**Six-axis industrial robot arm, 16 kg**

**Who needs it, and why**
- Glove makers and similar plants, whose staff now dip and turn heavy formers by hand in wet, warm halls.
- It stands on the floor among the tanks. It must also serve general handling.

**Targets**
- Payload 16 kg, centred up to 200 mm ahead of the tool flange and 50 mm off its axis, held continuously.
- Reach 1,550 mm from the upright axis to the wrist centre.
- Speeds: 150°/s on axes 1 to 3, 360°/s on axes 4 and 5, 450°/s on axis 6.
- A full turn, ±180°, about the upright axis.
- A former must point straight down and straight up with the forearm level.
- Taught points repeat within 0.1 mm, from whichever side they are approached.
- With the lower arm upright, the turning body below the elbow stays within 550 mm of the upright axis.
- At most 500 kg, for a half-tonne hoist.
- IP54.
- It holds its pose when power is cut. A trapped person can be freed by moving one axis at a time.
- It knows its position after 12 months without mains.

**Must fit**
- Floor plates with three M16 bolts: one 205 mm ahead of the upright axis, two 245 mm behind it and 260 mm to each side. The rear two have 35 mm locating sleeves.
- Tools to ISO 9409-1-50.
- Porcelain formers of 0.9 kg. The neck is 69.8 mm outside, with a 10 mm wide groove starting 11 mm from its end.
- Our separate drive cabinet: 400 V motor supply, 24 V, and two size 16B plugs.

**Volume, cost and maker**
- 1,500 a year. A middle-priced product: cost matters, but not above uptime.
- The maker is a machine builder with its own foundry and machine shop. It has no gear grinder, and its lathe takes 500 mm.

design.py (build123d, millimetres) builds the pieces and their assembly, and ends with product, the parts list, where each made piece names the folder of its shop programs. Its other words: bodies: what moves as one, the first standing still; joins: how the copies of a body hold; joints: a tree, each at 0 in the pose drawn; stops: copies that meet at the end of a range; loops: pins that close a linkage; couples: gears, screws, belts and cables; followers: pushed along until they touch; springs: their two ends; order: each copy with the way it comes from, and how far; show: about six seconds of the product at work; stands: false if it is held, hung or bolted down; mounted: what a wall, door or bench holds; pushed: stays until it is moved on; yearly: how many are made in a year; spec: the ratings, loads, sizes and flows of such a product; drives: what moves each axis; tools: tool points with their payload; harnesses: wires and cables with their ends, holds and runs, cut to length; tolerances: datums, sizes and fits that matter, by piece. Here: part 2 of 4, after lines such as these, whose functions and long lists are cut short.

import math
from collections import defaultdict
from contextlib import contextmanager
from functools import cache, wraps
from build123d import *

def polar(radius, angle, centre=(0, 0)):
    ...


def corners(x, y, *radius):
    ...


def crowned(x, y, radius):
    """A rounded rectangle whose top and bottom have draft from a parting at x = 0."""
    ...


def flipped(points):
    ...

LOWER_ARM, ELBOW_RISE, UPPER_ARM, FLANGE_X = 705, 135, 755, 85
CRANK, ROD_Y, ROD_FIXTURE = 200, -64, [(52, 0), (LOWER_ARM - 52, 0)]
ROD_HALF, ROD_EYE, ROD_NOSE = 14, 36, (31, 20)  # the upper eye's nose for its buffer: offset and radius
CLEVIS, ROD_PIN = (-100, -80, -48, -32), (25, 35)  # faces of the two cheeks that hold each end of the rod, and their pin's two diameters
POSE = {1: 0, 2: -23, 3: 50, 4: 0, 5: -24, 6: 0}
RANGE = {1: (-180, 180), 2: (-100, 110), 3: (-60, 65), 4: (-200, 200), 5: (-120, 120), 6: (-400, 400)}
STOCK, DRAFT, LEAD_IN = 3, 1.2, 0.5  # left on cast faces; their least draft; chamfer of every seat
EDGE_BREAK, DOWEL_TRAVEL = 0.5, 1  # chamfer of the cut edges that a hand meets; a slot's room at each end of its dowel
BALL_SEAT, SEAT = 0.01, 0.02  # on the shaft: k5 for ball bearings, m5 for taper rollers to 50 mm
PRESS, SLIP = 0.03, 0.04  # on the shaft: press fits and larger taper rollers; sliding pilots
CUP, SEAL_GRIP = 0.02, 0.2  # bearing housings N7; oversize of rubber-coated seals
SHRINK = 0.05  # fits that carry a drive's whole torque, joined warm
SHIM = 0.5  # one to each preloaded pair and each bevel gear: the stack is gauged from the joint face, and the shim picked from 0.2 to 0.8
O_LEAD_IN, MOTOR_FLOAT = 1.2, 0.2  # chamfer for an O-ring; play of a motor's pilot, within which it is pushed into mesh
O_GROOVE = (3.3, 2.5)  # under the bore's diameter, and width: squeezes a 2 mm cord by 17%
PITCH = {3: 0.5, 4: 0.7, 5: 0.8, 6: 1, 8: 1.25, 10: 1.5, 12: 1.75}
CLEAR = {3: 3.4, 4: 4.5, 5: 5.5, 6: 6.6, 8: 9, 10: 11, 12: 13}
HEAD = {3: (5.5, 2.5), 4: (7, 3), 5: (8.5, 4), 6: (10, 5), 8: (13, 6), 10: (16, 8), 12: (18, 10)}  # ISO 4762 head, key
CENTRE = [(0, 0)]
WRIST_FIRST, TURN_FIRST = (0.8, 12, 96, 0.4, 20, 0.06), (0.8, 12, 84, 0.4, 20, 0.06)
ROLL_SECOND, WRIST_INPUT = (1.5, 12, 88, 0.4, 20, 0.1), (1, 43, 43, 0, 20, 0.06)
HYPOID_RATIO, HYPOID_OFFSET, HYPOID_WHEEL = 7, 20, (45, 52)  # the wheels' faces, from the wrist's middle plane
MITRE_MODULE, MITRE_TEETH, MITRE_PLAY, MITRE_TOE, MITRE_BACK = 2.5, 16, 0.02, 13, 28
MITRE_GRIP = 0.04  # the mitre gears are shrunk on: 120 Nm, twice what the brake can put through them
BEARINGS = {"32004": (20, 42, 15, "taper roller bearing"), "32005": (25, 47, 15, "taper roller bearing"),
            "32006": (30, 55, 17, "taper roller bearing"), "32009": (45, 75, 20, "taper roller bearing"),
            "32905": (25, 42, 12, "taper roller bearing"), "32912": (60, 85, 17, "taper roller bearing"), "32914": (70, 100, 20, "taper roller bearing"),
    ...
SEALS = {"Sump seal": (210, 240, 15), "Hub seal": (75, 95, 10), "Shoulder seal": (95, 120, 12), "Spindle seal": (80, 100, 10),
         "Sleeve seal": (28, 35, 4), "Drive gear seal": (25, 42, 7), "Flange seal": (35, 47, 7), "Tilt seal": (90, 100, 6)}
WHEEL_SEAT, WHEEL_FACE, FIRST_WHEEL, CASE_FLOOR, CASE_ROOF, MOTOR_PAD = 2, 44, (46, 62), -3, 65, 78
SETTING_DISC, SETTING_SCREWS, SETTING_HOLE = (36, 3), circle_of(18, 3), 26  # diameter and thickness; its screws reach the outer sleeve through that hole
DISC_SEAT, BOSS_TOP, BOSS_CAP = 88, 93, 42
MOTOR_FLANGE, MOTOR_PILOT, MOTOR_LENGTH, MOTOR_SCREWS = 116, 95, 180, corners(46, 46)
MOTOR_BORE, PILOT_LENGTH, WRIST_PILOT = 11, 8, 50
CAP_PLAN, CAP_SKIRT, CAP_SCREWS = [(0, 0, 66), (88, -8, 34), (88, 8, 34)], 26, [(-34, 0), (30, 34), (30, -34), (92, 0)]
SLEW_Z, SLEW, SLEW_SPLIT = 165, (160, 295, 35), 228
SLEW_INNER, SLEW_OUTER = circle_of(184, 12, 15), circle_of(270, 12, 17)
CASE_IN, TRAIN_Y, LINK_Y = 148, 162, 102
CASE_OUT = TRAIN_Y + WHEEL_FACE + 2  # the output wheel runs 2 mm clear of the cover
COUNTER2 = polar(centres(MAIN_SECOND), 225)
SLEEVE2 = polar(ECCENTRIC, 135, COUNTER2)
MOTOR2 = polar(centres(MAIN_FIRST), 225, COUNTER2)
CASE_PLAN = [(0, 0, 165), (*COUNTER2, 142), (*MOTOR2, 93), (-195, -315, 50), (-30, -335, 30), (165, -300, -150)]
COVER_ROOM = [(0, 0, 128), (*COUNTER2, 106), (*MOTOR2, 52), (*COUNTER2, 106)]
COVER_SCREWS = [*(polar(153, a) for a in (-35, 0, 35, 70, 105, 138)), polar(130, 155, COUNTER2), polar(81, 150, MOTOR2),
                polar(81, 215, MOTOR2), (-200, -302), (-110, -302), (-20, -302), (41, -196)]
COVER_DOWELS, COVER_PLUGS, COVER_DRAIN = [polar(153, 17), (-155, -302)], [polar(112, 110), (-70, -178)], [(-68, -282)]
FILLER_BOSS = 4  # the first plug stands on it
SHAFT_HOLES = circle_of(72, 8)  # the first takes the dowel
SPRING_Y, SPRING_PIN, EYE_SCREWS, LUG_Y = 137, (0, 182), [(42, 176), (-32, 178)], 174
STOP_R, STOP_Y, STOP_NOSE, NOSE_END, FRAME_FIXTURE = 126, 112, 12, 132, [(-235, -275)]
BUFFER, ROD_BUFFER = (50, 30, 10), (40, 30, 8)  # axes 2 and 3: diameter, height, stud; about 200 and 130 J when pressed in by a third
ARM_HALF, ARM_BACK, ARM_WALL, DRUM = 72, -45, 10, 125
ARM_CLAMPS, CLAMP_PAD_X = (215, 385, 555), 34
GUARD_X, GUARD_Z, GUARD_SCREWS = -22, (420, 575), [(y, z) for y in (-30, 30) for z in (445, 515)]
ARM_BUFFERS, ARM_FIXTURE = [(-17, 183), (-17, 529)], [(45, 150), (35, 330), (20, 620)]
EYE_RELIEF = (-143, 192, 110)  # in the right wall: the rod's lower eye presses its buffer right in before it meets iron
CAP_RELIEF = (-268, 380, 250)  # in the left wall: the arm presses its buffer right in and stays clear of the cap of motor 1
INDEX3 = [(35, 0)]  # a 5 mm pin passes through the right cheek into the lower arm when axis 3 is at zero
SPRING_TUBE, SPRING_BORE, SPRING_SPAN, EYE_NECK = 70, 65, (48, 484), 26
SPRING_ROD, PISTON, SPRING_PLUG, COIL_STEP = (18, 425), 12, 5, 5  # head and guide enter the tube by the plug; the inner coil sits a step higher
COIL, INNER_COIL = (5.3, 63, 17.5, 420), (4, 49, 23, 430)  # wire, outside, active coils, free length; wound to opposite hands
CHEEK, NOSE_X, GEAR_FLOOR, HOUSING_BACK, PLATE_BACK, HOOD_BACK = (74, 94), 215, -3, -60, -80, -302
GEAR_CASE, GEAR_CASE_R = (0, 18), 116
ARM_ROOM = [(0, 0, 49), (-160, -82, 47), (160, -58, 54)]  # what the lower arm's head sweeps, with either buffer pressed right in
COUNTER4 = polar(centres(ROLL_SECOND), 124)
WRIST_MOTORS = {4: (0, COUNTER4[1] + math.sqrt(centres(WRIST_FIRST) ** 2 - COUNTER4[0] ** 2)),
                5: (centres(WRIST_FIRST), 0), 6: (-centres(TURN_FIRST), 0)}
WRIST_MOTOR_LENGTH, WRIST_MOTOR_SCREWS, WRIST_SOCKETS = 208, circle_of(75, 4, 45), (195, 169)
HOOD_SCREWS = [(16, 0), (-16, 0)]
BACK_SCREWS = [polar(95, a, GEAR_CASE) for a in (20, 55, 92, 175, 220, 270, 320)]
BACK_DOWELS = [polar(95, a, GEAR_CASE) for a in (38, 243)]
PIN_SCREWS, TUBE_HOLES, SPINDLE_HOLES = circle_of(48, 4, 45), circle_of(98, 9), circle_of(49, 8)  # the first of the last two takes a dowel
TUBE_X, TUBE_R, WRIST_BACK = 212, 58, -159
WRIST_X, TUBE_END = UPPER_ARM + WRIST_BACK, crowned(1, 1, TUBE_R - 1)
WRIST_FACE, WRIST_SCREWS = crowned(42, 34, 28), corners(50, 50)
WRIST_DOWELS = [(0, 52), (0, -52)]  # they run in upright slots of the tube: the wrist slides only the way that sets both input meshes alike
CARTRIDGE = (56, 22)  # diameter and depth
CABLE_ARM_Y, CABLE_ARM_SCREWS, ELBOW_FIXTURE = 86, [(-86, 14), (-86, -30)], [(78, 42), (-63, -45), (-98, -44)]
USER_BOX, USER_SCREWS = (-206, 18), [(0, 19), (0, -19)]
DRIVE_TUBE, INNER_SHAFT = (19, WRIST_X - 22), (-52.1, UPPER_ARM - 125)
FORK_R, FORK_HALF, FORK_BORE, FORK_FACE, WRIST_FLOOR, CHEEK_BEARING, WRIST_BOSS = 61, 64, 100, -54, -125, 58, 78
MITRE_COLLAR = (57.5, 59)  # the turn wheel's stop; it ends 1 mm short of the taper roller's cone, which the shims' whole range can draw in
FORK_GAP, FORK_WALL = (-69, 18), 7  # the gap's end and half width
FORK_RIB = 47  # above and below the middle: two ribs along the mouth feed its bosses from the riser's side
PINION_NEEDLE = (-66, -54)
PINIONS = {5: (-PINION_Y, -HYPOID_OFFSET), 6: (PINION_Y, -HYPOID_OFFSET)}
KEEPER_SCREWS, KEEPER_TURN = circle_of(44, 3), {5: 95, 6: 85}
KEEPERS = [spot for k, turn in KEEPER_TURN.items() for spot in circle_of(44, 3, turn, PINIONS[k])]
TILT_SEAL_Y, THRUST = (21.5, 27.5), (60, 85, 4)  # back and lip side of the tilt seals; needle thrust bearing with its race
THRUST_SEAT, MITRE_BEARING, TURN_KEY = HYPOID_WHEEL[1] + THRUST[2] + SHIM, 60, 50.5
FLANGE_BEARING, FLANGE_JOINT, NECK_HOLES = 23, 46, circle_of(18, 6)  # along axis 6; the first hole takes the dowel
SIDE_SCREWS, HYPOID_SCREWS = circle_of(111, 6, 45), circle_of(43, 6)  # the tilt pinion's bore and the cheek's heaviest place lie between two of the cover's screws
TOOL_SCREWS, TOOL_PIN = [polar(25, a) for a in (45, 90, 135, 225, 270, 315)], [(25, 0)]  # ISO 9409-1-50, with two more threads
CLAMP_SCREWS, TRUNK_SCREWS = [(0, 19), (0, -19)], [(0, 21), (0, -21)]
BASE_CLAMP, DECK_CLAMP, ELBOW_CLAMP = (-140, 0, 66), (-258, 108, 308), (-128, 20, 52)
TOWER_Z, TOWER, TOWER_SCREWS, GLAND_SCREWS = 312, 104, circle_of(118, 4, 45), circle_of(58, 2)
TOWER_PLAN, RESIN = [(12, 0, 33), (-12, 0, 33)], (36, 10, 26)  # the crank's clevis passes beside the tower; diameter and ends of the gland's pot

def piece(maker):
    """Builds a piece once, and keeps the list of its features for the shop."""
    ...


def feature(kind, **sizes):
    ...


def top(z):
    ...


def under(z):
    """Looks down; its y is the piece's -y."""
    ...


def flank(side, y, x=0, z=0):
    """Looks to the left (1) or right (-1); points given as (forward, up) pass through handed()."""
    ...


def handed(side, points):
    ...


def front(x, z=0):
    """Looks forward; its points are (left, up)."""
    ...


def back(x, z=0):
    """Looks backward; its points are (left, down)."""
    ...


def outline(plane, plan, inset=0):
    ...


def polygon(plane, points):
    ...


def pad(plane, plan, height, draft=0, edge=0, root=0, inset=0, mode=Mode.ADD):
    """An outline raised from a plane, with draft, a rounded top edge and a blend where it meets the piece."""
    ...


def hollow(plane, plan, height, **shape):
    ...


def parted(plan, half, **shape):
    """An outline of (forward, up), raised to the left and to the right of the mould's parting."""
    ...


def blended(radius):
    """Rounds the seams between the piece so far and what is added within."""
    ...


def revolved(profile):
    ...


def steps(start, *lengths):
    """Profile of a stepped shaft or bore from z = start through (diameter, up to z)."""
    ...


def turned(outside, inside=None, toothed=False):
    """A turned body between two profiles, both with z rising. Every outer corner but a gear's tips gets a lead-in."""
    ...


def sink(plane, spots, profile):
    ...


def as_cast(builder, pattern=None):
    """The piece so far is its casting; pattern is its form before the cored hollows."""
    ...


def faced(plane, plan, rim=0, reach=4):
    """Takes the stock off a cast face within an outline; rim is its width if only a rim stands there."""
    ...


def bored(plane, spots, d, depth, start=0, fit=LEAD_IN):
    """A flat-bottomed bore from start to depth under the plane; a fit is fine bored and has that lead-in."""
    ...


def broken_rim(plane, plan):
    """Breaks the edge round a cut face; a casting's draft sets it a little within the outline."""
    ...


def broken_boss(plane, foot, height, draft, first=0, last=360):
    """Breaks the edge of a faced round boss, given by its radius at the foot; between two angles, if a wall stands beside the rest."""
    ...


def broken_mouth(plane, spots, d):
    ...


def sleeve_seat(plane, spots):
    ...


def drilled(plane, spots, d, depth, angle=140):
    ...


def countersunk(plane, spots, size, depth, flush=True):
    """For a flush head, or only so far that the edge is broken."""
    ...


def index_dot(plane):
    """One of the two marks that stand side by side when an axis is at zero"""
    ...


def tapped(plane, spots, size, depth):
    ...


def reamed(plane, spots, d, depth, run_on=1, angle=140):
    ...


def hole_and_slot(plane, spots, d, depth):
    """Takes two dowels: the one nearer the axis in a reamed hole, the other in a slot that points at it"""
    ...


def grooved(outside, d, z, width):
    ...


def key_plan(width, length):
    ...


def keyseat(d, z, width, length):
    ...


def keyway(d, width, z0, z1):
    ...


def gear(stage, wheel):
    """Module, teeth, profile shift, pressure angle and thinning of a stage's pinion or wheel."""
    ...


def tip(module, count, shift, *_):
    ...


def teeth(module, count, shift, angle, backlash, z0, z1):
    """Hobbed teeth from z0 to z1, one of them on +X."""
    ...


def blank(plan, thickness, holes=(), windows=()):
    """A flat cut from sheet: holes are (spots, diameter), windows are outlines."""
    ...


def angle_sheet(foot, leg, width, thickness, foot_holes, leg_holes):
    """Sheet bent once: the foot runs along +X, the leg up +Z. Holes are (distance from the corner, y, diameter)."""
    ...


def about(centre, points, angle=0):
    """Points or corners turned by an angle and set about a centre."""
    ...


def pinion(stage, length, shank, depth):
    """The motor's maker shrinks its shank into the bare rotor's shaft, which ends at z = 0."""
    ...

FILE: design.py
def gear_cover(side):
    joint, rim = CASE_OUT - TRAIN_Y, CASE_OUT - TRAIN_Y + 13
    motor_plan = handed(side, about(MOTOR2, corners(46, 46, 14), 45))
    counter, motor = handed(side, [COUNTER2]), handed(side, [MOTOR2])
    with BuildPart() as cover:
        pad(top(joint - STOCK), handed(side, CASE_PLAN), rim - joint + STOCK, draft=2, edge=3)
        pad(top(rim), handed(side, [(0, 0, 141), (*COUNTER2, 117), (*MOTOR2, 66), (*COUNTER2, 117)]), CASE_ROOF + 8 - rim, draft=18, edge=10, root=4)
        pad(top(CASE_ROOF + 8), [(0, 0, 90)], 20, draft=20, edge=5, root=6)
        pad(top(CASE_ROOF + 8), [(*counter[0], 38)], BOSS_TOP - CASE_ROOF - 8, draft=12, edge=6, root=4)
        pad(top(CASE_ROOF + 2), handed(side, [(*COVER_PLUGS[0], 16)]), 6 + FILLER_BOSS, draft=12, edge=2)
        pad(top(rim), motor_plan, MOTOR_PAD + STOCK - rim, draft=2)
        pattern = cover.part
        hollow(top(joint - STOCK), handed(side, COVER_ROOM), CASE_ROOF - joint + STOCK, draft=4, edge=4)
        hollow(top(CASE_ROOF), [(0, 0, 34)], 17, draft=3)
        hollow(top(CASE_ROOF), [(*motor[0], MOTOR_PILOT / 2 - STOCK)], 20, draft=3)
        as_cast(cover, pattern)
        faced(under(joint), handed(-side, CASE_PLAN), rim=150)
        broken_rim(under(joint), handed(-side, CASE_PLAN))
        bored(under(CASE_ROOF), CENTRE, 75 - CUP, 20)
        bored(under(CASE_ROOF), CENTRE, 70, 22.5, start=20, fit=False)  # room for a puller's claws
        sleeve_seat(under(CASE_ROOF), handed(-side, [SLEEVE2]))
        hole_and_slot(under(joint), handed(-side, COVER_DOWELS), 8, 14)
        faced(top(MOTOR_PAD), motor_plan, reach=1)
        broken_rim(top(MOTOR_PAD), motor_plan)
        bored(top(MOTOR_PAD), motor, MOTOR_PILOT, 19, fit=O_LEAD_IN)
        tapped(top(MOTOR_PAD), handed(side, about(MOTOR2, MOTOR_SCREWS, 45)), 8, 16)
        drilled(top(rim), handed(side, COVER_SCREWS), CLEAR[8], 17)
        bored(top(BOSS_TOP), handed(side, [SLEEVE2]), BOSS_CAP, BOSS_TOP - DISC_SEAT)  # for the setting disc, under a flush cap
        bored(top(DISC_SEAT), handed(side, [SLEEVE2]), SETTING_HOLE, 4, fit=False)
        tapped(top(CASE_ROOF + 8 + FILLER_BOSS), handed(side, COVER_PLUGS[:1]), 8, 11 + FILLER_BOSS)
        tapped(top(CASE_ROOF + 8), handed(side, COVER_PLUGS[1:]), 8, 11)
        tapped(top(rim), handed(side, COVER_DRAIN), 8, 19)
    return cover.part


@piece
def make_left_gear_cover():
    return gear_cover(1)


@piece
def make_right_gear_cover():
    return gear_cover(-1)


@piece
def make_motor_cap():
    """Lies on the motor's back at z = 0 and hoods its connection box."""
    with BuildPart() as cap:
        pad(top(-CAP_SKIRT), CAP_PLAN, CAP_SKIRT + 8, draft=2, edge=7, inset=-2)
        pad(top(8), [(0, 0, 27)], 4, draft=20, edge=2)
        pattern = cap.part
        hollow(top(-CAP_SKIRT), CAP_PLAN, CAP_SKIRT, draft=2, edge=2, inset=3)
        as_cast(cap, pattern)
        bored(top(8), CAP_SCREWS, 11, 4, fit=False)
        drilled(top(4), CAP_SCREWS, CLEAR[5], 5)
    return cap.part


@piece
def make_lifting_eye():
    with BuildPart() as eye:
        blank([(*EYE_SCREWS[0], 11), (62, 246, 14), (22, 252, 14), (-22, 222, -20), (*EYE_SCREWS[1], 11)], 8,
              [(EYE_SCREWS, CLEAR[8]), ([SPRING_PIN], CLEAR[6])], [[(40, 236, 15), (36, 218, 15)]])
    return eye.part


@piece
def make_cable_tower():
    """Turns with the frame: shuts in the twisting length of the trunk, and carries its gland"""
    with BuildPart() as tower:
        pad(top(-STOCK), [(0, 0, 68)], 7 + STOCK, draft=3)
        pad(top(7), TOWER_PLAN, TOWER + STOCK - 7, draft=3, root=3)
        pattern = tower.part
        hollow(top(-STOCK), TOWER_PLAN, TOWER - 8 + STOCK, draft=3, edge=3, inset=5)
        as_cast(tower, pattern)
        faced(under(0), [(0, 0, 68)])
        faced(top(TOWER), TOWER_PLAN)
        bored(top(TOWER), CENTRE, 42, 11, fit=False)
        tapped(top(TOWER), GLAND_SCREWS, 5, 10)
        drilled(under(0), TOWER_SCREWS, CLEAR[5], 8)
    return tower.part


# ---------------------------------------------------------------- shoulder, lower arm, rod
@piece
def make_output_shaft():
    """Drawn at the heights of its gear train; its nose is screwed to the lower arm or the crank"""
    nose = LINK_Y - TRAIN_Y
    with BuildPart() as shaft:
        turned([*steps(nose - 6, (40 - SLIP, nose)), (90.5, nose),  # a cone leads the land into its seal
                *steps(nose + 6, (95, -31), (100 + PRESS, -6), (112, 2), (50 + SEAT, 18), (49, CASE_ROOF - SHIM), (45 + SEAT, CASE_ROOF + 20))])
        drilled(under(nose), flipped(SHAFT_HOLES[1:]), CLEAR[12], 3 - nose)
        reamed(under(nose), SHAFT_HOLES[:1], 10, 12)
        reamed(top(2), SHAFT_HOLES[:1], 10, 12)
    return shaft.part


def drive_face(side):
    """Where an output shaft is screwed on"""
    plane = flank(side, side * LINK_Y)
    faced(plane, [(0, 0, 54)])
    bored(plane, CENTRE, 40, 7)
    tapped(plane, SHAFT_HOLES[1:], 12, 26)
    reamed(plane, SHAFT_HOLES[:1], 10, 13)


@piece
def make_lower_arm():
    inside = ARM_HALF - ARM_WALL
    with BuildPart() as arm:
        parted([(0, 0, 62), (50, -20, 62), (40, 20, 80), (170, 175, -95), (0, LOWER_ARM, -ARM_BACK), (ARM_BACK - 80, 72, -80)], ARM_HALF, edge=7, inset=-1)
        pad(flank(1, inside), [(0, 0, DRUM)], 22, draft=DRAFT, edge=8)
        pad(flank(1, inside + 22), [(0, 0, 62)], LINK_Y + STOCK - inside - 22, draft=20, root=5)
        pad(flank(1, inside), about((0, STOP_R - 24), corners(STOP_NOSE - 4, 46, 5)), ARM_WALL + 29, draft=DRAFT)  # nose for the buffers, with its index rib
        pad(flank(1, ARM_HALF + 29), about((0, STOP_R), corners(STOP_NOSE - 4, 22, 4)), NOSE_END - ARM_HALF - 29, draft=DRAFT)
        pad(flank(1, inside), [(0, STOP_R + 25.5, 3.5)], NOSE_END - inside, draft=DRAFT)
        parted([(54, 604, 13), (48, 578, 4)], 16, edge=2)  # lug at the head of the front wall
        for side, relief in ((-1, EYE_RELIEF), (1, CAP_RELIEF)):
            hollow(flank(side, 0), handed(side, [relief]), ARM_HALF + 1, draft=-DRAFT)
        pattern = arm.part
        with BuildPart(mode=Mode.SUBTRACT):  # the channel, open to the rear and at both ends
            extrude(polygon(Plane.XZ, [(-140, -140), (140, -140), (140, 30), (108, 30), (98, 62), (72, 100), (63, 170), (38, 640), (70, 640), (70, 760), (-140, 760)]), inside, both=True)
            hollow(flank(1, -inside), [(0, 0, 54)], 16, draft=10)
            for side in (1, -1):
                hollow(flank(-side, side * inside, 0, LOWER_ARM), [(0, 0, 41)], 14, draft=10)
            for z in ARM_CLAMPS:
                hollow(front(CLAMP_PAD_X, z), [(19, 0, 10), (-19, 0, 10)], 40)
            for y, z in GUARD_SCREWS:
                hollow(front(GUARD_X), [(y, z, 7)], 85, draft=-2)
            for x, z in ARM_BUFFERS:
                hollow(front(ARM_BACK), [(-57, z, 16), (-70, z, 24)], 110)
        hollow(flank(-1, 30 - ARM_HALF), [(0, 0, 34)], 30, draft=2)
        parted([(0, LOWER_ARM, 24)], ARM_HALF, mode=Mode.SUBTRACT)
        as_cast(arm, pattern)
        for side in (1, -1):  # for the machining fixture
            drilled(flank(side, side * ARM_HALF), handed(side, ARM_FIXTURE), CLEAR[8], ARM_WALL + 1)
        drive_face(1)
        bored(flank(-1, -ARM_HALF), CENTRE, 72 - CUP, 22)
        for side in (1, -1):
            bored(flank(side, side * ARM_HALF, 0, LOWER_ARM), CENTRE, 55 - CUP, 18 + SHIM)
            bored(flank(side, side * ARM_HALF, 0, LOWER_ARM), CENTRE, 50, 25, start=18 + SHIM, fit=False)
        tapped(back(CLAMP_PAD_X), [(v, -z) for z in ARM_CLAMPS for _, v in CLAMP_SCREWS], 5, 10)
        tapped(back(GUARD_X), flipped(GUARD_SCREWS), 5, 11)
        for x, z in ARM_BUFFERS:
            bored(back(x), [(-58, -z)], ROD_BUFFER[0] + 6, 0, start=ARM_BACK - x - 1, fit=False)
            tapped(back(x), [(-58, -z)], ROD_BUFFER[2], 15)
        reamed(flank(-1, -ARM_HALF, 0, LOWER_ARM), INDEX3, 5, 6)
    return arm.part


@piece
def make_cable_guard():
    with BuildPart() as guard:
        angle_sheet(GUARD_Z[1] - GUARD_Z[0], 20, 74, 2, [(z - GUARD_Z[0], y, CLEAR[5]) for y, z in GUARD_SCREWS], [])
    return guard.part


def clevis(plan, slot):
    """The inner cheek of the crank or of the elbow's lever, on a bridge that the slot for the rod leaves"""
    pad(flank(1, CLEVIS[1]), flipped(plan), CLEVIS[3] - CLEVIS[1], draft=DRAFT, edge=5)
    for side in (1, -1):
        hollow(flank(side, ROD_Y), handed(side, slot), CLEVIS[2] - ROD_Y, edge=4)
    pad(flank(1, CLEVIS[1]), [(-CRANK, 0, 16)], ROD_Y - ROD_HALF + STOCK - CLEVIS[1], draft=5)  # the bearing's inner ring is drawn against this boss


def rod_pin_seat():
    """Both cheeks are bored in line"""
    plane, boss = flank(1, CLEVIS[3], -CRANK), CLEVIS[3] - ROD_Y + ROD_HALF
    bored(plane, CENTRE, ROD_PIN[1], boss)
    bored(plane, CENTRE, ROD_PIN[0], CLEVIS[3] - CLEVIS[0] - 3, start=boss)
    bored(flank(-1, CLEVIS[0], -CRANK), CENTRE, 33, 4, fit=False)
    broken_mouth(flank(-1, CLEVIS[0], -CRANK), CENTRE, 33)


@piece
def make_crank():
    outer, inner = CLEVIS[:2]
    with BuildPart() as crank:
        pad(flank(-1, inner), [(0, 0, 60), (-CRANK, 0, 34), (-140, -26, 30)], inner - outer, draft=3, edge=4)
        pad(flank(-1, outer), [(0, 0, 53)], LINK_Y + STOCK + outer, draft=5)
        with blended(4):
            pad(flank(1, inner), [(0, 0, 29)], 33, draft=2)
        clevis([(-CRANK, 0, 31), (-140, -26, 26), (-102, -32, 20)], [(-CRANK, 0, ROD_EYE + 4), (-133, -17, -13), (-60, -25, 8), (-60, 30, 8)])
        as_cast(crank)
        drive_face(-1)
        rod_pin_seat()
        nose = flank(1, 22 - ARM_HALF)  # runs in the arm's foot, in a needle bearing that is free endwise, so that no preload passes here
        faced(nose, [(0, 0, 29)])
        journal = 50 + SEAT
        sink(nose, CENTRE, [(journal, -22), (62, -22), (62, 0), (journal - 2 * LEAD_IN, 0), (journal, -LEAD_IN)])
        feature("spigot", plane=nose, d=journal, depth=22)
    return crank.part


@piece
def make_parallel_rod():
    """Past the ends of axis 3 its lower eye meets one buffer and the nose of its upper eye the other; the shank meets neither."""
    with BuildPart() as rod:
        plan = [(0, 0, ROD_EYE), (80, -144, -120), (LOWER_ARM - 100, -144, -120), (LOWER_ARM, -ROD_NOSE[0], ROD_NOSE[1]), (LOWER_ARM, 0, ROD_EYE),
                (LOWER_ARM - 80, 144, -120), (80, 144, -120)]
        for plane, half in ((top(0), plan), (under(0), flipped(plan))):
            pad(plane, half, ROD_HALF, draft=3, edge=8)
            for x in (0, LOWER_ARM):
                hollow(plane, [(x, 0, 22)], ROD_HALF, draft=-3)
        as_cast(rod)
        drilled(top(ROD_HALF), ROD_FIXTURE, CLEAR[6], 2 * ROD_HALF + 1)  # for the machining fixture
        bored(top(ROD_HALF), [(0, 0), (LOWER_ARM, 0)], 52 - CUP, 23)
    return rod.part


@piece
def make_rod_pin():
    """Drawn at its distance from the middle plane. It sits tight in both cheeks, in double shear; its screw only holds it endwise."""
    end = CLEVIS[0] + 4.5
    with BuildPart() as pin:
        turned(steps(end, (ROD_PIN[0] + SEAT, ROD_Y - ROD_HALF + 23), (32, CLEVIS[2] - 2), (ROD_PIN[1] + PRESS, CLEVIS[3])))
        tapped(under(end), CENTRE, 6, 15)
    return pin.part


@piece
def make_elbow_pin():
    """Drawn at its distance from the middle plane; the outer end carries a spring unit."""
    with BuildPart() as pin:
        turned(steps(ARM_HALF - 18, (30 + SEAT, ARM_HALF - 0.7), (36 - SLIP / 2, CHEEK[1]), (62, CHEEK[1] + 6))
               + [(26, CHEEK[1] + 6), (16, SPRING_Y - 12), (16, SPRING_Y - 5), (12 - SLIP / 2, SPRING_Y - 5), (12 - SLIP / 2, SPRING_Y + 4.8)])
        drilled(top(CHEEK[1] + 6), PIN_SCREWS, CLEAR[6], 7)
        tapped(top(SPRING_Y + 4.8), CENTRE, 6, 13)
    return pin.part


@piece
def make_spring_pin():
    with BuildPart() as pin:
        turned(steps(SPRING_Y - 9, (16, SPRING_Y - 5), (12 - SLIP / 2, LUG_Y - 0.5)))
        tapped(top(LUG_Y - 0.5), CENTRE, 6, 14)
    return pin.part


@piece
def make_spring_spacer():
    with BuildPart() as spacer:
        turned(steps(SPRING_Y + 5, (16, CASE_IN)), steps(SPRING_Y + 5, (12.2, CASE_IN)))
    return spacer.part


# A spring unit's cylinder is drawn along z from the elbow pin, its rod along z from the lower pin.
@piece
def make_spring_tube():
    with BuildPart() as tube:
        with BuildSketch(top(SPRING_SPAN[0])):
            Circle(SPRING_TUBE / 2)
            Circle(SPRING_BORE / 2, mode=Mode.SUBTRACT)
        extrude(amount=SPRING_SPAN[1] - SPRING_SPAN[0])
    return tube.part


@piece
def make_spring_head():
    end = SPRING_SPAN[0]
    with BuildPart() as head:
        turned([(30, EYE_NECK), (48, end - 17), (62, end - 10), (SPRING_TUBE - 1, end - 3), (SPRING_TUBE - 1, end), *steps(end, (SPRING_BORE - 0.4, end + SPRING_PLUG))])
        tapped(under(EYE_NECK), CENTRE, 12, 31)
    return head.part


@piece
def make_spring_guide():
    end = SPRING_SPAN[1]
    start, (outer, inner) = end - SPRING_PLUG - 2 * COIL_STEP, (d - 2 * wire + 0.08 for wire, d, *_ in (COIL, INNER_COIL))
    with BuildPart() as guide:
        turned([*steps(start, (inner, start + COIL_STEP), (outer, end - SPRING_PLUG), (SPRING_BORE - 0.4, end), (SPRING_TUBE - 1, end + 3)), (56, end + 8)], steps(start, (20, end + 8)))
    return guide.part


@piece
def make_spring_rod():
    end = EYE_NECK + SPRING_ROD[1]
    with BuildPart() as rod:
        pad(top(EYE_NECK), [(0, 0, SPRING_ROD[0] / 2)], SPRING_ROD[1])
        tapped(under(EYE_NECK), CENTRE, 12, 31)
        tapped(top(end), CENTRE, 8, 22)
    return rod.part


@piece
def make_spring_piston():
    with BuildPart() as piston:
        turned(steps(-6, (SPRING_BORE - 0.6, PISTON - 6)), steps(-6, (SPRING_ROD[0] + 0.1, 0), (CLEAR[8], PISTON - 6)))
    return piston.part


def spring_length(angle):
    """From the lower pin to the elbow."""
    return math.dist(SPRING_PIN, polar(LOWER_ARM, 90 - angle))


COIL_START = spring_length(POSE[2]) - EYE_NECK - SPRING_ROD[1] + 6
COIL_FITTED = SPRING_SPAN[1] - SPRING_PLUG - COIL_START


def coil_spring(wire, outside, length):
    """Shot-peened and preset. A unit's two coils give 3.6 N/mm, and 90 N with the arm upright"""
    with BuildPart() as spring:
        with BuildSketch():
            Circle(outside / 2)
            Circle(outside / 2 - wire, mode=Mode.SUBTRACT)
        extrude(amount=length)
    return spring.part


@piece
def make_balancing_spring():  # 670 N and 750 MPa at the end of axis 2
    return coil_spring(*COIL[:2], COIL_FITTED)


@piece
def make_inner_spring():  # 370 N and 750 MPa at the end of axis 2
    return coil_spring(*INNER_COIL[:2], COIL_FITTED - COIL_STEP)


# ---------------------------------------------------------------- upper arm
LEAD_CLIP = Plane((184, *polar(78, 40, (0, ELBOW_RISE))), (1, 0, 0), (0, *polar(1, 40)))
TOOL_SOCKET = Plane((0, 63, WRIST_X - 38), (0, 0, 1), (0, 1, 0))
HOOD_COLLAR = back(HOOD_BACK - 12, ELBOW_RISE + 98)
ELBOW_PLUG = Plane((-28, 0, ELBOW_RISE + GEAR_CASE[1] + GEAR_CASE_R + 2))


@piece
def make_elbow_housing():
    """The foundry delivers it in temper T6, with a yield of 165 MPa. The rod's 26 kN at peak torque stress the lever to 70 MPa,
    and its worst notches to 160; rated torque gives 31 and 70."""
    rear, nose, floor = back(HOUSING_BACK, ELBOW_RISE), front(NOSE_X, ELBOW_RISE), back(GEAR_FLOOR, ELBOW_RISE)
    with BuildPart() as housing:
        add(front(0, ELBOW_RISE + GEAR_CASE[1]) * revolved([(0, HOUSING_BACK - STOCK), (212, HOUSING_BACK - STOCK), (2 * GEAR_CASE_R, HOUSING_BACK + 6), (2 * GEAR_CASE_R, -12), (200, 14), (0, 19)]))
        fillet(housing.edges().filter_by(GeomType.CIRCLE).sort_by(Axis.X)[2], 16)
        with blended(5):
            loft([outline(front(x, ELBOW_RISE), [(0, rise, r)]) for x, rise, r in ((10, 10, 90), (110, 5, 81), (NOSE_X + STOCK, 0, 70))])
        with blended(3):
            pad(top(ELBOW_RISE + 50), about((185, 0), corners(16, 20, 8)), 32, draft=4, edge=4)  # pad for the user's equipment
        pad(ELBOW_PLUG.offset(-10), [(0, 0, 12)], 10)
        pad(LEAD_CLIP.offset(-10), [(0, 0, 8)], 10)
        for side in (1, -1):
            pad(flank(side, side * 58), handed(side, [(0, 0, 50), (120, 112, 30), (10, 135, 40)]), CHEEK[1] - 61, draft=DRAFT, edge=14)
            pad(flank(side, side * CHEEK[0]), [(0, 0, 42)], CHEEK[1] + STOCK - CHEEK[0], draft=5)
        pad(flank(-1, CLEVIS[1]), [(-20, 5, 44), (-48, 42, 26), (-CRANK, 0, 34)], CLEVIS[1] - CLEVIS[0], draft=DRAFT, edge=6)  # lever for the rod
        pad(flank(1, CHEEK[0]), flipped([(5, -32, 28), (-30, 14, 22), (-26, -34, 28)]), 22, draft=DRAFT, edge=6)
        pad(flank(1, CHEEK[0]), flipped([(-30, 14, 20), (-86, 14, 22), (-86, -30, 26), (-26, -34, 26)]), 10, draft=DRAFT, edge=3)  # seat of the cable arm
        for spot in flipped(CABLE_ARM_SCREWS):
            pad(flank(1, CHEEK[0] + 10), [(*spot, 11)], CABLE_ARM_Y + STOCK - CHEEK[0] - 10, draft=5)
        hollow(flank(-1, CHEEK[0]), ARM_ROOM, 2 * CHEEK[0])
        with BuildPart():  # inner cheek and bridge run on into the gear case, under the motor plate, and make a channel of the lever
            clevis([(-CRANK, 0, 30), (-40, 36, 28)], [(-CRANK, 0, sum(ROD_NOSE) + 4), (-80, -48, 28), (-54, 97, -117)])
            hollow(flank(1, -CHEEK[0]), flipped(ARM_ROOM), 28, edge=1.5)
            hollow(back(HOUSING_BACK + 1, ELBOW_RISE), flipped([(*GEAR_CASE, GEAR_CASE_R + 1)]), 120, edge=5)
        for side in (1, -1):
            hollow(flank(-side, side * 101), [(0, 0, 15.5)], 28, draft=2)
        pattern = housing.part
        hollow(back(GEAR_FLOOR, ELBOW_RISE), flipped([(0, 0, 71), (*GEAR_CASE, 85), (*COUNTER4, 42), (*GEAR_CASE, 85)]), 70)
        add(front(0, ELBOW_RISE) * revolved([(0, -10), (78, -10), (78, 20), (132, 24), (148, 34), (128, 138), (92, 152), (92, 230), (0, 230)]), mode=Mode.SUBTRACT)
        as_cast(housing, pattern)
        faced(rear, flipped([(*GEAR_CASE, 109)]), rim=25, reach=0.5)
        bored(floor, CENTRE, 85 - CUP, 17 + SHIM)
        bored(floor, CENTRE, 80, 19, start=17 + SHIM, fit=False)
        bored(floor, flipped([COUNTER4]), 24.2, 1, fit=False)  # for a thrust washer, and under it a needle cup HK1214
        bored(floor, flipped([COUNTER4]), 16, 16, start=1)
        tapped(rear, flipped(BACK_SCREWS), 6, 17)
        reamed(rear, flipped(BACK_DOWELS), 6, 8)
        faced(nose, [(0, 0, 71)], rim=26)
        broken_rim(nose, [(0, 0, 71)])
        bored(nose, CENTRE, 120, 25, fit=False)
        broken_mouth(nose, CENTRE, 120)
        bored(nose, CENTRE, 100 - CUP, 57, start=25)
        bored(nose, CENTRE, 94, 59, start=57, fit=False)
        for side, proud, free in ((1, 2, (-120, 36)), (-1, 6, (-100, 72))):  # how high the wall round the pin's seat stands, and where there is none
            cheek = flank(side, side * CHEEK[1])
            bored(cheek, CENTRE, 84, 0, start=-8, fit=False)
            broken_mouth(cheek.offset(proud), CENTRE, 84)
            broken_boss(cheek, 42, CHEEK[1] - CHEEK[0], 5, *free)
            bored(cheek, CENTRE, 36, 21)
            tapped(cheek, PIN_SCREWS, 6, 23)
            countersunk(cheek.offset(-3), handed(side, ELBOW_FIXTURE[:1]), 8, 34, flush=False)  # for the machining fixture
        countersunk(flank(-1, CHEEK[0]), ELBOW_FIXTURE[1:], 8, 11, flush=False)  # likewise, behind the cable arm
        rod_pin_seat()
        tapped(ELBOW_PLUG, CENTRE, 8, 36)
        tapped(LEAD_CLIP, CENTRE, 5, 9)
        reamed(flank(-1, -CHEEK[1]), INDEX3, 5, 21)
        reamed(flank(-1, -71.5, TUBE_X - 6, ELBOW_RISE), CENTRE, 5, 13)  # the same pin enters the spindle when axis 4 is at zero
        bored(flank(1, CABLE_ARM_Y), flipped(CABLE_ARM_SCREWS), 24, 0, start=-STOCK - 1, fit=False)
        tapped(flank(1, CABLE_ARM_Y), flipped(CABLE_ARM_SCREWS), 6, 15)
    return housing.part


@piece
def make_cable_arm():
    """Reaches back from the left cheek and carries the user's signal box."""
    plan, screws = flipped([(-80, 14, 26), (-200, 26, 24), (-200, -2, 24), (-86, -32, 30)]), flipped(CABLE_ARM_SCREWS)
    with BuildPart() as arm:
        pad(top(-STOCK), plan, 14 + STOCK, draft=3, edge=6)
        as_cast(arm)
        faced(under(0), flipped(plan))
        bored(top(14), screws, 11, 6, fit=False)
        drilled(top(14), screws, CLEAR[6], 15)
        drilled(top(14), flipped(about(USER_BOX, USER_SCREWS)), CLEAR[4], 15)
    return arm.part

@piece
def make_motor_plate():
    inner, outer = front(HOUSING_BACK, ELBOW_RISE), back(PLATE_BACK, ELBOW_RISE)
    motors, middle = list(WRIST_MOTORS.values()), ELBOW_RISE + GEAR_CASE[1]
    with BuildPart() as plate:
        pad(back(HOUSING_BACK + STOCK, ELBOW_RISE), flipped([(*GEAR_CASE, 109)]), HOUSING_BACK - PLATE_BACK + 2 * STOCK, draft=1.5)
        for y, z in motors:
            hollow(back(HOUSING_BACK + STOCK, ELBOW_RISE), [(y, -z, 12)], 30, draft=-3)
        as_cast(plate)
        faced(inner, [(*GEAR_CASE, 109)])
        broken_boss(front(HOUSING_BACK, middle), 109, STOCK, 1.5)
        bored(inner, [COUNTER4], 28 - CUP, 8)
        bored(inner, [COUNTER4], 24, 9, start=8, fit=False)
        hole_and_slot(inner, BACK_DOWELS, 6, 9)
        faced(outer, flipped([(*GEAR_CASE, 109)]))
        broken_boss(back(PLATE_BACK, middle), 109, STOCK + HOUSING_BACK - PLATE_BACK, 1.5)
        bored(outer, flipped(motors), WRIST_PILOT, PILOT_LENGTH + 1, fit=O_LEAD_IN)
        tapped(outer, flipped([spot for motor in motors for spot in about(motor, WRIST_MOTOR_SCREWS)]), 5, 10)
        bored(outer, flipped(BACK_SCREWS), 11, 7, fit=False)
        drilled(outer, flipped(BACK_SCREWS), CLEAR[6], 21)
    return plate.part


HOOD_PLAN = [(56, 2, 36), (32, 50, 36), (-32, 50, 36), (-60, 2, 38), (-38, -32, 38), (38, -32, 38)]


@piece
def make_motor_cover():
    """The ribbed hood over the motors of axes 5 and 6; it also carries the elbow's cable clamp."""
    start, motor_end = PLATE_BACK - 1, PLATE_BACK - WRIST_MOTOR_LENGTH
    screws = [spot for k in (5, 6) for spot in about(WRIST_MOTORS[k], HOOD_SCREWS, 90)]
    ribs = [(side, side * y - 2 * (side < 0), z) for side in (1, -1) for y, z in ((60, 70), (75, 43), (88, 16), (86, -16))]
    with BuildPart() as hood:
        pad(back(start, ELBOW_RISE), flipped(HOOD_PLAN), start - HOOD_BACK, edge=8)
        for side, y, z in ribs:
            pad(back(start, ELBOW_RISE), [(y, -z, 8), (y - 24 * side, -z, 9)], 178, edge=6)
        pad(back(HOOD_BACK + 24, ELBOW_RISE), flipped(HOOD_PLAN), 24, edge=8, inset=-2.5)  # rim and round boss of its end
        pad(back(HOOD_BACK, ELBOW_RISE), [(0, -6, 62)], 3, draft=30)
        pad(back(HOOD_BACK + 44, ELBOW_RISE), about((0, -96), corners(31, 22, 14)), 44, edge=8)  # hump over the back of motor 4, and its round collar
        pad(HOOD_COLLAR.offset(-12), [(0, 0, 22)], 12, draft=5, edge=3)
        pad(top(ELBOW_CLAMP[2]), about(ELBOW_CLAMP, [(*spot, 9) for spot in CLAMP_SCREWS]), 17.5, draft=-3)
        pattern = hood.part
        hollow(back(start, ELBOW_RISE), flipped(HOOD_PLAN), start - HOOD_BACK - 6, edge=3, inset=5)
        for side, y, z in ribs:
            hollow(back(start, ELBOW_RISE), [(y, -z, 3), (y - 24 * side, -z, 4)], 172)
        hollow(back(start, ELBOW_RISE), about((0, -76), corners(30, 27, 6)), start - HOOD_BACK - 6)
        hollow(back(HOOD_BACK + 39, ELBOW_RISE), about((0, -104), corners(31, 14, 9)), 33, edge=3)
        hollow(back(start, ELBOW_RISE), about((-38, -WRIST_MOTORS[4][1] - 3), corners(2, 12, 3)), 207)
        hollow(flank(-1, -30, -262, ELBOW_RISE + WRIST_MOTORS[4][1]), corners(20, 8, 8), 60)  # the plugs pass here and below
        hollow(top(55), about((-222, 0), corners(56, 50, 10)), 45)
        for y, z in screws:
            pad(back(motor_end, ELBOW_RISE), [(y, -z, 9)], 10)
        as_cast(hood, pattern)
        bored(back(HOOD_BACK, ELBOW_RISE), flipped(screws), 11, 5, start=-3, fit=False)
        broken_mouth(back(HOOD_BACK - 3, ELBOW_RISE), flipped(screws), 11)
        drilled(back(HOOD_BACK, ELBOW_RISE), flipped(screws), CLEAR[5], 15)
        bored(HOOD_COLLAR, CENTRE, 28, 12, fit=False)
        broken_mouth(HOOD_COLLAR, CENTRE, 28)
        tapped(under(ELBOW_CLAMP[2]), flipped(about(ELBOW_CLAMP, CLAMP_SCREWS)), 5, 11)
    return hood.part


# The pieces on axis 4 are drawn along z at their distance from the elbow.
@piece
def make_spindle():  # tube and spindle are two pieces, since the lathe takes 500 mm
    with BuildPart() as spindle:
        turned([*steps(GEAR_FLOOR, (60 + PRESS, 16), (64, 156), (70 + PRESS, 178)), (77, 178), *steps(180.7, (80, TUBE_X - 12), (114, TUBE_X), (80 - SLIP, TUBE_X + 6))],
               steps(GEAR_FLOOR, (37, 10), (35, 16), (33, TUBE_X + 6)))
        drilled(top(TUBE_X), TUBE_HOLES[1:], CLEAR[6], 13)
        reamed(top(TUBE_X), TUBE_HOLES[:1], 6, 8)
        tapped(under(GEAR_FLOOR), flipped(SPINDLE_HOLES[1:]), 5, 15)
        reamed(under(GEAR_FLOOR), SPINDLE_HOLES[:1], 6, 8)
        reamed(back(-57, TUBE_X - 6), CENTRE, 5, 6, run_on=0, angle=118)
    return spindle.part


@piece
def make_arm_tube():
    with BuildPart() as tube:
        sections = [(TUBE_X - STOCK, TUBE_END), (440, crowned(2, 2, TUBE_R - 3)), (WRIST_X - 20, WRIST_FACE), (WRIST_X + STOCK, WRIST_FACE)]
        loft([outline(top(z), plan) for z, plan in sections], ruled=True)
        pad(TOOL_SOCKET.offset(-6), [(0, 0, 11)], 6)
        for x, y in WRIST_SCREWS:
            hollow(under(WRIST_X - 18), [(x, y, 8), (1.5 * x, 1.25 * y, 22)], 140)
        pattern = tube.part
        add(revolved([(0, 200), (74, 200), (74, 238), (100, 252), (98, 540), (46, WRIST_X - 28), (46, 610), (0, 610)]), mode=Mode.SUBTRACT)
        as_cast(tube, pattern)
        faced(under(TUBE_X), [(0, 0, TUBE_R)], rim=24)
        bored(under(TUBE_X), CENTRE, 80, 8)
        tapped(under(TUBE_X), flipped(TUBE_HOLES[1:]), 6, 15)
        reamed(under(TUBE_X), TUBE_HOLES[:1], 6, 9)
        faced(top(WRIST_X), WRIST_FACE)
        bored(top(WRIST_X), CENTRE, *CARTRIDGE)
        for spot in WRIST_DOWELS:
            hollow(under(WRIST_X), about(spot, key_plan(6, 10), 90), 7.5)
            feature("keyseat", plane=Plane((*spot, WRIST_X)), width=6, length=10, depth=7.5)
        drilled(top(WRIST_X), WRIST_SCREWS, CLEAR[8], 19)
        tapped(TOOL_SOCKET, CENTRE, 5, 9)
    return tube.part


@piece
def make_tube_wheel():
    size = gear(ROLL_SECOND, True)
    with BuildPart() as wheel:
        turned(steps(-20, (tip(*size), -5), (68, GEAR_FLOOR), (37 + SEAT, 3)), steps(-20, (33, 3)), toothed=True)
        drilled(under(-20), flipped(SPINDLE_HOLES[1:]), CLEAR[5], 18)
        reamed(under(-20), SPINDLE_HOLES[:1], 6, 18)
        teeth(*size, -20, -5)
    return wheel.part


@piece
def make_tube_countershaft():
    size = gear(ROLL_SECOND, False)
    with BuildPart() as shaft:
        turned(steps(HOUSING_BACK - 8, (12 + BALL_SEAT, HOUSING_BACK + 0.5), (14 + PRESS, -42), (15.2, -22), (tip(*size), GEAR_FLOOR - 1), (15.2, GEAR_FLOOR - 0.1), (12, GEAR_FLOOR + 15)), toothed=True)
        teeth(*size, -22, GEAR_FLOOR - 1)
    return shaft.part


@piece
def make_tube_first_wheel():
    size = gear(WRIST_FIRST, True)
    with BuildPart() as wheel:
        turned(steps(HOUSING_BACK, (17, HOUSING_BACK + 1), (26, -52), (tip(*size), -42)), steps(HOUSING_BACK, (14, -42)), toothed=True)
        teeth(*size, -52, -42)
    return wheel.part


@piece
def make_tilt_wheel():
    size = gear(WRIST_FIRST, True)
    with BuildPart() as wheel:
        turned(steps(-37, (tip(*size), -27), (32, 1), (28, 2.9)), steps(-37, (25 + BALL_SEAT - PRESS, 2.9)), toothed=True)
        keyway(25, 4, -37, 2.9)
        teeth(*size, -37, -27)
    return wheel.part


@piece
def make_turn_wheel():
    size, faces = gear(TURN_FIRST, True), (INNER_SHAFT[0], INNER_SHAFT[0] + 10)
    with BuildPart() as wheel:
        turned(steps(faces[0], (tip(*size), faces[1])), steps(faces[0], (12 - PRESS, faces[1])), toothed=True)
        keyway(12, 4, *faces)
        teeth(*size, *faces)
    return wheel.part


@piece
def make_short_pinion():
    return pinion(WRIST_FIRST, 15, 8, 18)


@piece
def make_bearing_cartridge():
    """Takes the drive gear and its bearing on the bench, over an anvil under the inner ring, and then the seal from behind.
    A tube that passes over the gear presses it home by its rim, which takes up the bearing's C4 clearance"""
    start = WRIST_X - CARTRIDGE[1]
    with BuildPart() as cartridge:
        turned(steps(start, (CARTRIDGE[0] + PRESS, WRIST_X)), steps(start, (42, start + 7), (40, WRIST_X - 12), (47 - CUP, WRIST_X)))
    return cartridge.part


@piece
def make_drive_tube():  # the outer of the two shafts to the wrist
    with BuildPart() as tube:
        with BuildSketch(top(DRIVE_TUBE[0])):
            Circle(12.5)
            Circle(9.5, mode=Mode.SUBTRACT)
        extrude(amount=DRIVE_TUBE[1] - DRIVE_TUBE[0])
        reamed(under(DRIVE_TUBE[0]), CENTRE, 20, 26)
        reamed(top(DRIVE_TUBE[1]), CENTRE, 20, 26)
    return tube.part


@piece
def make_drive_sleeve():
    with BuildPart() as sleeve:
        turned(steps(-41, (25 + BALL_SEAT, 10), (28, DRIVE_TUBE[0]), (20 + SHRINK, DRIVE_TUBE[0] + 25)), steps(-41, (16, -27), (13, DRIVE_TUBE[0] + 25)))
        grooved(25, 23.9, -38.4, 1.3)
        keyseat(25, -20, 4, 20)
    return sleeve.part


@piece
def make_drive_gear():
    size = gear(WRIST_INPUT, False)
    with BuildPart() as sleeve:
        turned([*steps(DRIVE_TUBE[1] - 25, (20 + SHRINK, DRIVE_TUBE[1])), (22.5, DRIVE_TUBE[1]),
                *steps(DRIVE_TUBE[1] + 3, (25 + BALL_SEAT, WRIST_X), (30, WRIST_X + 3), (tip(*size), WRIST_X + 13), (24, WRIST_X + 14.9))],
               steps(DRIVE_TUBE[1] - 25, (13, WRIST_X + 0.9), (16, WRIST_X + 14.9)), toothed=True)
        teeth(*size, WRIST_X + 3, WRIST_X + 13)
    return sleeve.part


@piece
def make_inner_shaft():
    with BuildPart() as shaft:
        pad(top(INNER_SHAFT[0]), [(0, 0, 6)], INNER_SHAFT[1] - INNER_SHAFT[0])
        keyseat(12, -46.5, 4, 8)
        tapped(under(INNER_SHAFT[0]), CENTRE, 4, 11)
    return shaft.part


# ---------------------------------------------------------------- wrist and tool
WRIST_PLUGS = [flank(1, 63, -92, 20), Plane((-92, -24, 56))]  # level, and filler


@piece
def make_input_gear():  # pressed on a ground 12 mm shaft
    size = gear(WRIST_INPUT, False)
    with BuildPart() as wheel:
        turned(steps(0, (tip(*size), 10), (20, 18)), steps(0, (12 - PRESS, 18)), toothed=True)
        teeth(*size, 0, 10)
    return wheel.part


@piece
def make_wrist_fork():
    opening, floor = flank(-1, FORK_FACE), back(WRIST_FLOOR + 0.1)  # the pinions' bearings stand 0.1 proud, for their clamp rings
    pinions = flipped(list(PINIONS.values()))
    with BuildPart() as fork:
        parted([(0, 0, FORK_R + 0.5), (-90, 0, FORK_R - 5)], FORK_HALF, edge=17)
        loft([outline(front(x), plan) for x, plan in ((WRIST_BACK - STOCK, WRIST_FACE), (-125, WRIST_FACE), (-55, crowned(34, 27, 28)))], ruled=True)
        pad(flank(-1, -30), [(0, 0, FORK_R - 0.5)], 27, draft=DRAFT)
        with blended(3):
            pad(flank(1, FORK_HALF - 1), [(0, 0, 37)], WRIST_BOSS - FORK_HALF + 1, draft=20, edge=4)
        pattern = fork.part
        hollow(flank(-1, 0), [(0, 0, FORK_BORE / 2 - STOCK + 1)], 70, draft=DRAFT)
        hollow(flank(1, 0), [(0, 0, 45)], HYPOID_WHEEL[1] - 2, draft=DRAFT)
        hollow(flank(1, FORK_GAP[1]), [(0, 0, FORK_BORE / 2 + 1.5)], 7, draft=27)  # what boring leaves of this cone leads the left seal in
        hollow(top(-100), corners(-FORK_GAP[0] - 4, FORK_GAP[1] - 4, 4), 200)
        for end in RANGE[5]:  # scoops for the flange at both ends of its travel
            hollow(Plane(Rot(0, end, 0) * front(70).location), [(0, 0, 36)], 50)
        with BuildPart(mode=Mode.SUBTRACT):  # the oil room, shut toward the gap
            room = ((WRIST_BACK - 6, WRIST_FACE), (WRIST_FLOOR - 6, WRIST_FACE), (FORK_GAP[0] - 9, crowned(36, 29, 28)))
            loft([outline(front(x), plan, FORK_WALL) for x, plan in room], ruled=True)
            for y, z in WRIST_SCREWS:
                hollow(front(WRIST_BACK - 6), [(y, z, 8), (1.25 * y, 1.25 * z, 18)], 32)
            for y, z in WRIST_DOWELS:
                hollow(front(WRIST_BACK - 6), [(y, z, 8), (y, 1.2 * z, 12)], 22)
                hollow(front(WRIST_BACK - 6), about((y, math.copysign(FORK_RIB + 10, z)), corners(50, 6, 4)), 20)
            for y, z in PINIONS.values():
                hollow(front(WRIST_FLOOR - STOCK), [(y, z, 23), (1.8 * y, z, 18)], 28)
            for y, z in KEEPERS:
                hollow(front(WRIST_FLOOR - STOCK), [(y, z, 6)], 21)
            for plug in WRIST_PLUGS:
                hollow(plug.offset(-12), [(0, 0, 11)], 20)
        as_cast(fork, pattern)
        bored(opening, CENTRE, 2 * FORK_R + 2, 0, start=-14, fit=False)
        bored(opening, CENTRE, FORK_BORE, TILT_SEAL_Y[1] - FORK_FACE, fit=O_LEAD_IN)
        bored(opening, CENTRE, 94, HYPOID_WHEEL[1] + 1 - FORK_FACE, start=TILT_SEAL_Y[1] - FORK_FACE, fit=False)
        bored(opening, CENTRE, THRUST[1] + 0.1, THRUST_SEAT - FORK_FACE, start=HYPOID_WHEEL[1] + 1 - FORK_FACE, fit=False)
        bored(flank(1, WRIST_BOSS), CENTRE, 42 - CUP, WRIST_BOSS - MITRE_BEARING)
        bored(flank(1, MITRE_BEARING), CENTRE, 38, 5, fit=False)
        index_dot(Plane((0, FORK_GAP[1] + 4, FORK_R)))
        tapped(opening, SIDE_SCREWS, 4, 10)
        faced(back(WRIST_BACK), WRIST_FACE, rim=22)
        bored(floor, pinions, 48, 0, start=-STOCK - 1, fit=False)
        bored(floor, flipped(KEEPERS), 12, 0, start=-STOCK - 1, fit=False)
        bored(floor, pinions, 35 - CUP, 15.8)
        bored(floor, pinions, 29, 21, start=15.8, fit=False)
        drilled(floor, pinions, 17, 88)
        reamed(floor, pinions, 21, PINION_NEEDLE[1] - WRIST_FLOOR, run_on=0, angle=118)
        for plug in WRIST_PLUGS:
            bored(plug, CENTRE, 17, 0, start=-6, fit=False)
            tapped(plug, CENTRE, 8, 15)
        tapped(floor, flipped(KEEPERS), 4, 11)
        tapped(back(WRIST_BACK), WRIST_SCREWS, 8, 15)
        reamed(back(WRIST_BACK), WRIST_DOWELS, 6, 8, run_on=0, angle=118)
    return fork.part


@piece
def make_clamp_ring():  # holds a hypoid pinion's bearing against its thrust
    with BuildPart() as clamp:
        blank([corner for spot in KEEPER_SCREWS for corner in ((*spot, 5), (0, 0, 20.5))], 3, [(CENTRE, 29), (KEEPER_SCREWS, CLEAR[4])])
    return clamp.part


@piece
def make_pinion_spacer():  # between the tilt pinion's bearing and its gear
    with BuildPart() as spacer:
        turned(steps(0, (21, 13)), steps(0, (15.1, 13)))
    return spacer.part


@piece
def make_wheel_shim():  # sets the tilt hypoid wheel
    with BuildPart() as leaf:
        blank([(0, 0, 28)], SHIM, [(CENTRE, 30.4), (HYPOID_SCREWS, CLEAR[5])])
    return leaf.part


@piece
def make_wrist_cover():
    """Drawn at its distance from the wrist's middle plane."""
    face = -FORK_FACE
    with BuildPart() as cover:
        turned([*steps(face - 4, (FORK_BORE - 0.15, face)), (2 * FORK_R - 1, face), (2 * FORK_R - 1, face + 5), (100, face + 5), (92, FORK_HALF + 2), (74, FORK_HALF + 3), (62, WRIST_BOSS)],
               steps(face - 4, (94, face), (56, CHEEK_BEARING), (47 - CUP, CHEEK_BEARING + 15 + SHIM), (42, WRIST_BOSS)))
        drilled(top(face + 5), SIDE_SCREWS, CLEAR[4], 6)
    return cover.part


@piece
def make_tilt_housing():
    """A drum about z, which points to the robot's right; the flange shaft crosses it along x."""
    land, (seal_back, seal_lip), neck, seat = SEALS["Tilt seal"][0], TILT_SEAL_Y, -MITRE_BACK - 15, HYPOID_WHEEL[0] - SHIM
    half = [(FORK_BORE - 0.6, seal_back - 0.5), (land, seal_back - 0.5), (land, seal_lip), (land - 4, seal_lip + 3.5), (57, seal_lip + 3.5)]
    with BuildPart() as housing:
        turned([(57, neck), *flipped(half), *half, (57, seat), *steps(seat, (30 - SLIP, CHEEK_BEARING), (25 + SEAT, CHEEK_BEARING + 15))])
        bored(under(neck), CENTRE, 47 - CUP, 15)
        bored(under(neck), CENTRE, 43, 35, start=15, fit=False)
        bored(front(51), CENTRE, 47 - CUP, 51 - FLANGE_BEARING, start=-1)
        bored(front(51), CENTRE, 43, 75, start=51 - FLANGE_BEARING, fit=False)
        bored(back(-51), CENTRE, 35 - CUP, 51 - MITRE_BACK - SHIM, start=-1)
        bored(back(-51), CENTRE, 31, 28, start=51 - MITRE_BACK - SHIM, fit=False)
        tapped(top(seat), HYPOID_SCREWS, 5, 11)
        for angle, z in ((90, 5 - FORK_GAP[1]), (36, 0)):  # for axes 5 and 6
            index_dot(Plane(Rot(0, 0, angle) * front(half[0][0] / 2, z).location))
    return housing.part


@piece
def make_mitre_shaft():
    end = MITRE_BEARING + 12 - SHIM
    with BuildPart() as shaft:
        turned(steps(MITRE_TOE, (17 + MITRE_GRIP, MITRE_BACK), (25 + SEAT, MITRE_COLLAR[0]), (31, MITRE_COLLAR[1]), (25 + BALL_SEAT, end)))
        keyseat(25, TURN_KEY, 6, 12)
        tapped(top(end), CENTRE, 6, 14)
    return shaft.part


@piece
def make_flange_shaft():
    """Lies wholly within the drum, so that axis 6 is built and set on the bench"""
    shoulder, end = FLANGE_BEARING + 12 + SHIM, -MITRE_BACK - 10
    with BuildPart() as shaft:
        turned([*steps(end, (17 + BALL_SEAT, -MITRE_BACK), (17 + MITRE_GRIP, -MITRE_TOE), (20, FLANGE_BEARING), (25 + BALL_SEAT, shoulder),
                       (SEALS["Flange seal"][0], FLANGE_JOINT - 3)), (32, FLANGE_JOINT)])
        reamed(top(FLANGE_JOINT), CENTRE, 8, 4)
        tapped(top(FLANGE_JOINT), NECK_HOLES[1:], 5, 9.5)
        reamed(top(FLANGE_JOINT), NECK_HOLES[:1], 5, 7)
        tapped(under(end), CENTRE, 5, 14)
    return shaft.part


@piece
def make_tool_flange():
    """Its face is ISO 9409-1-50: 63 h8 outside, 31.5 H7 bore, M6 on a 50 circle, 6 H7 pin hole."""
    with BuildPart() as flange:
        turned([*steps(FLANGE_JOINT - 3, (8 - SLIP / 2, FLANGE_JOINT), (32, 68)), (42, FLANGE_X - 10), *steps(FLANGE_X - 10, (63, FLANGE_X))])
        bored(top(FLANGE_X), CENTRE, 31.5, 6.5)
        bored(top(FLANGE_X), CENTRE, 27.5, 12, start=6.5, fit=False)  # for the heads of the neck's screws
        drilled(under(FLANGE_JOINT), flipped(NECK_HOLES[1:]), CLEAR[5], 28)
        reamed(under(FLANGE_JOINT), NECK_HOLES[:1], 5, 7)
        tapped(top(FLANGE_X), TOOL_SCREWS, 6, 12)
        reamed(top(FLANGE_X), TOOL_PIN, 6, 11)
        index_dot(flank(1, 16, 0, FLANGE_JOINT + 6))
    return flange.part


HOLDER_SCREW = Plane((44, 0, 28), (0, 0, 1), (1, 0, 0))


@piece
def make_former_holder():
    """A socket with a drip dish, which stands clear of the fork at both ends of axis 5."""
    with BuildPart() as holder:
        turned([*steps(-6, (31.5 - SLIP, 0), (63, 2)), (88, 10), (88, 38), (160, 44), (166, 48), (200, 50), (216, 56), (216, 68)],
               [*steps(-6, (20, 12)), (70, 12), (70, 50, EDGE_BREAK), (200, 60), (204, 68, EDGE_BREAK)])
        drilled(under(0), TOOL_SCREWS, CLEAR[6], 13)
        reamed(under(0), TOOL_PIN, 6, 13)
        tapped(HOLDER_SCREW, CENTRE, 8, 12)
    return holder.part


# ---------------------------------------------------------------- bought parts
def ring(bore, outside, z0, z1):
    return revolved([(bore, z0), (outside, z0), (outside, z1), (bore, z1)])


def holes_through(plane, spots, d, depth):
    sink(plane, spots, [(0, -depth), (d, -depth), (d, 0), (0, 0)])


def threads(plane, spots, size, depth):
    return [{"male": False, "d": size, "pitch": PITCH[size], "from": plane.from_local_coords((x, y, 0)), "to": plane.from_local_coords((x, y, -depth))} for x, y in spots]


def socket_head(profile, key, depth):
    with BuildPart() as part:
        add(revolved(profile))
        with BuildSketch(top(profile[-1][1])):
            RegularPolygon(key / 2, 6, major_radius=False)
        extrude(amount=-depth, mode=Mode.SUBTRACT)
    return part.part


@cache
def make_screw(size, length):
    head, key = HEAD[size]
    return socket_head([(0, -length), (size, -length, min(0.6, 0.12 * size)), (size, 0), (head, 0), (head, size, size / 10), (0, size)], key, 0.55 * size)


@cache
def make_flat_screw(size, length):
    return socket_head([(0, -length), (size, -length, 0.1 * size), (size, -0.62 * size), (2.24 * size, 0), (0, 0)], max(size - 2, 2), 0.45 * size)


@cache
def make_end_washer(d, thickness, size):
    return revolved([(CLEAR[size], 0), (d, 0), (d, thickness, 0.8), (2.24 * size, thickness), (CLEAR[size], thickness - 1.12 * size + CLEAR[size] / 2)])


@cache
def make_set_screw():
    return socket_head([(0, -12), (8, -12, 1), (8, 0), (0, 0)], 4, 4)


@cache
def make_oil_plug():
    return socket_head([(0, -8), (8, -8, 0.6), (8, 0), (15, 0), (15, 4, 0.5), (0, 4)], 5, 3)


@cache
def make_dowel(d, length):
    return revolved([(0, 0), (d, 0, d / 10), (d, length, d / 10), (0, length)])


@cache
def make_ring(bore, outside, width):
    return ring(bore, outside, 0, width)


def make_shim(bore, outside):
    return make_ring(bore + 0.2, outside - 0.2, SHIM)


@cache
def make_circlip(bore, outside, width):
    with BuildPart() as clip:
        add(ring(bore, outside, 0, width))
        extrude(polygon(Plane.XY, [(0, 0), polar(outside, 170), polar(outside, 190)]), width, mode=Mode.SUBTRACT)
    return clip.part


@cache
def make_nut(size, flats, height):
    with BuildPart() as nut:
        with BuildSketch():
            RegularPolygon(flats / 2, 6, major_radius=False)
            Circle(size / 2, mode=Mode.SUBTRACT)
        extrude(amount=height)
    return nut.part


@cache
def make_key(width, length):
    with BuildPart() as key:
        pad(Plane.XY, key_plan(width, length), width)
    return key.part


@cache
def make_bearing(number, outer):
    """One ring of a bearing, the inner one with its rollers; a taper roller's cup has its thick end at z = 0."""
    bore, outside, width, kind = BEARINGS[number]
    low, high = (bore + share * (outside - bore) for share in ((0.75, 0.89) if "taper" in kind else (0.32, 0.32)))
    race = [(low, 0), *[(low + 7, width / 2)] * ("spherical" in kind), (high, width)]
    if outer:
        return revolved([(outside, 0, 0.3), (outside, width, 0.3), *((d + 0.06, z) for d, z in reversed(race))])
    return revolved([(bore, 0, 0.5), *race, (bore, width, 0.5)])


@cache
def make_slewing_ring(outer):
    with BuildPart() as race:
        add(ring(SLEW_SPLIT + 0.06, SLEW[1], 0, SLEW[2]) if outer else ring(SLEW[0], SLEW_SPLIT, 0, SLEW[2]))
        holes_through(top(SLEW[2]), SLEW_OUTER if outer else SLEW_INNER, CLEAR[10], SLEW[2])
        if outer:
            holes_through(top(11), SLEW_OUTER, 17.5, 11)
    return race.part


@cache
def make_seal(name):
    """Its back is at z = 0, its lip toward the oil."""
    bore, outside, width = SEALS[name]
    t = min(1, (outside - bore) / 14)
    return revolved([(bore + 2 * t, 0), (outside + SEAL_GRIP, 0, 0.4), (outside + SEAL_GRIP, width), (outside - 4 * t, width), (outside - 4 * t, 2 * t),
                     (bore + 5 * t, 2 * t), (bore + 4 * t, width - t), (bore, width - t), (bore, width - 2 * t)])


@cache
def make_o_ring(bore):
    with BuildPart() as seal:
        Torus(bore / 2 - 0.8, 1)
    return seal.part


@cache
def make_end_cap(d):
    return revolved([(d - 4, 0), (d + SEAL_GRIP, 0, 0.4), (d + SEAL_GRIP, 4, 0.4), (0, 4), (0, 2.5), (d - 4, 2.5)])


@cache
def make_hub_grommet():
    return revolved([(56, -10, 1), (62 + 2 * SEAL_GRIP, -10, 1), (62 + 2 * SEAL_GRIP, 0), (70, 0), (70, 3, 1), (56, 3, 2)])


def motor_pilot(d):
    """With the groove for its O-ring."""
    land = (PILOT_LENGTH - O_GROOVE[1]) / 2
    add(revolved([(0, -PILOT_LENGTH), *steps(-PILOT_LENGTH, (d - MOTOR_FLOAT, land - PILOT_LENGTH), (d - O_GROOVE[0], -land), (d - MOTOR_FLOAT, 0)), (0, 0)]))
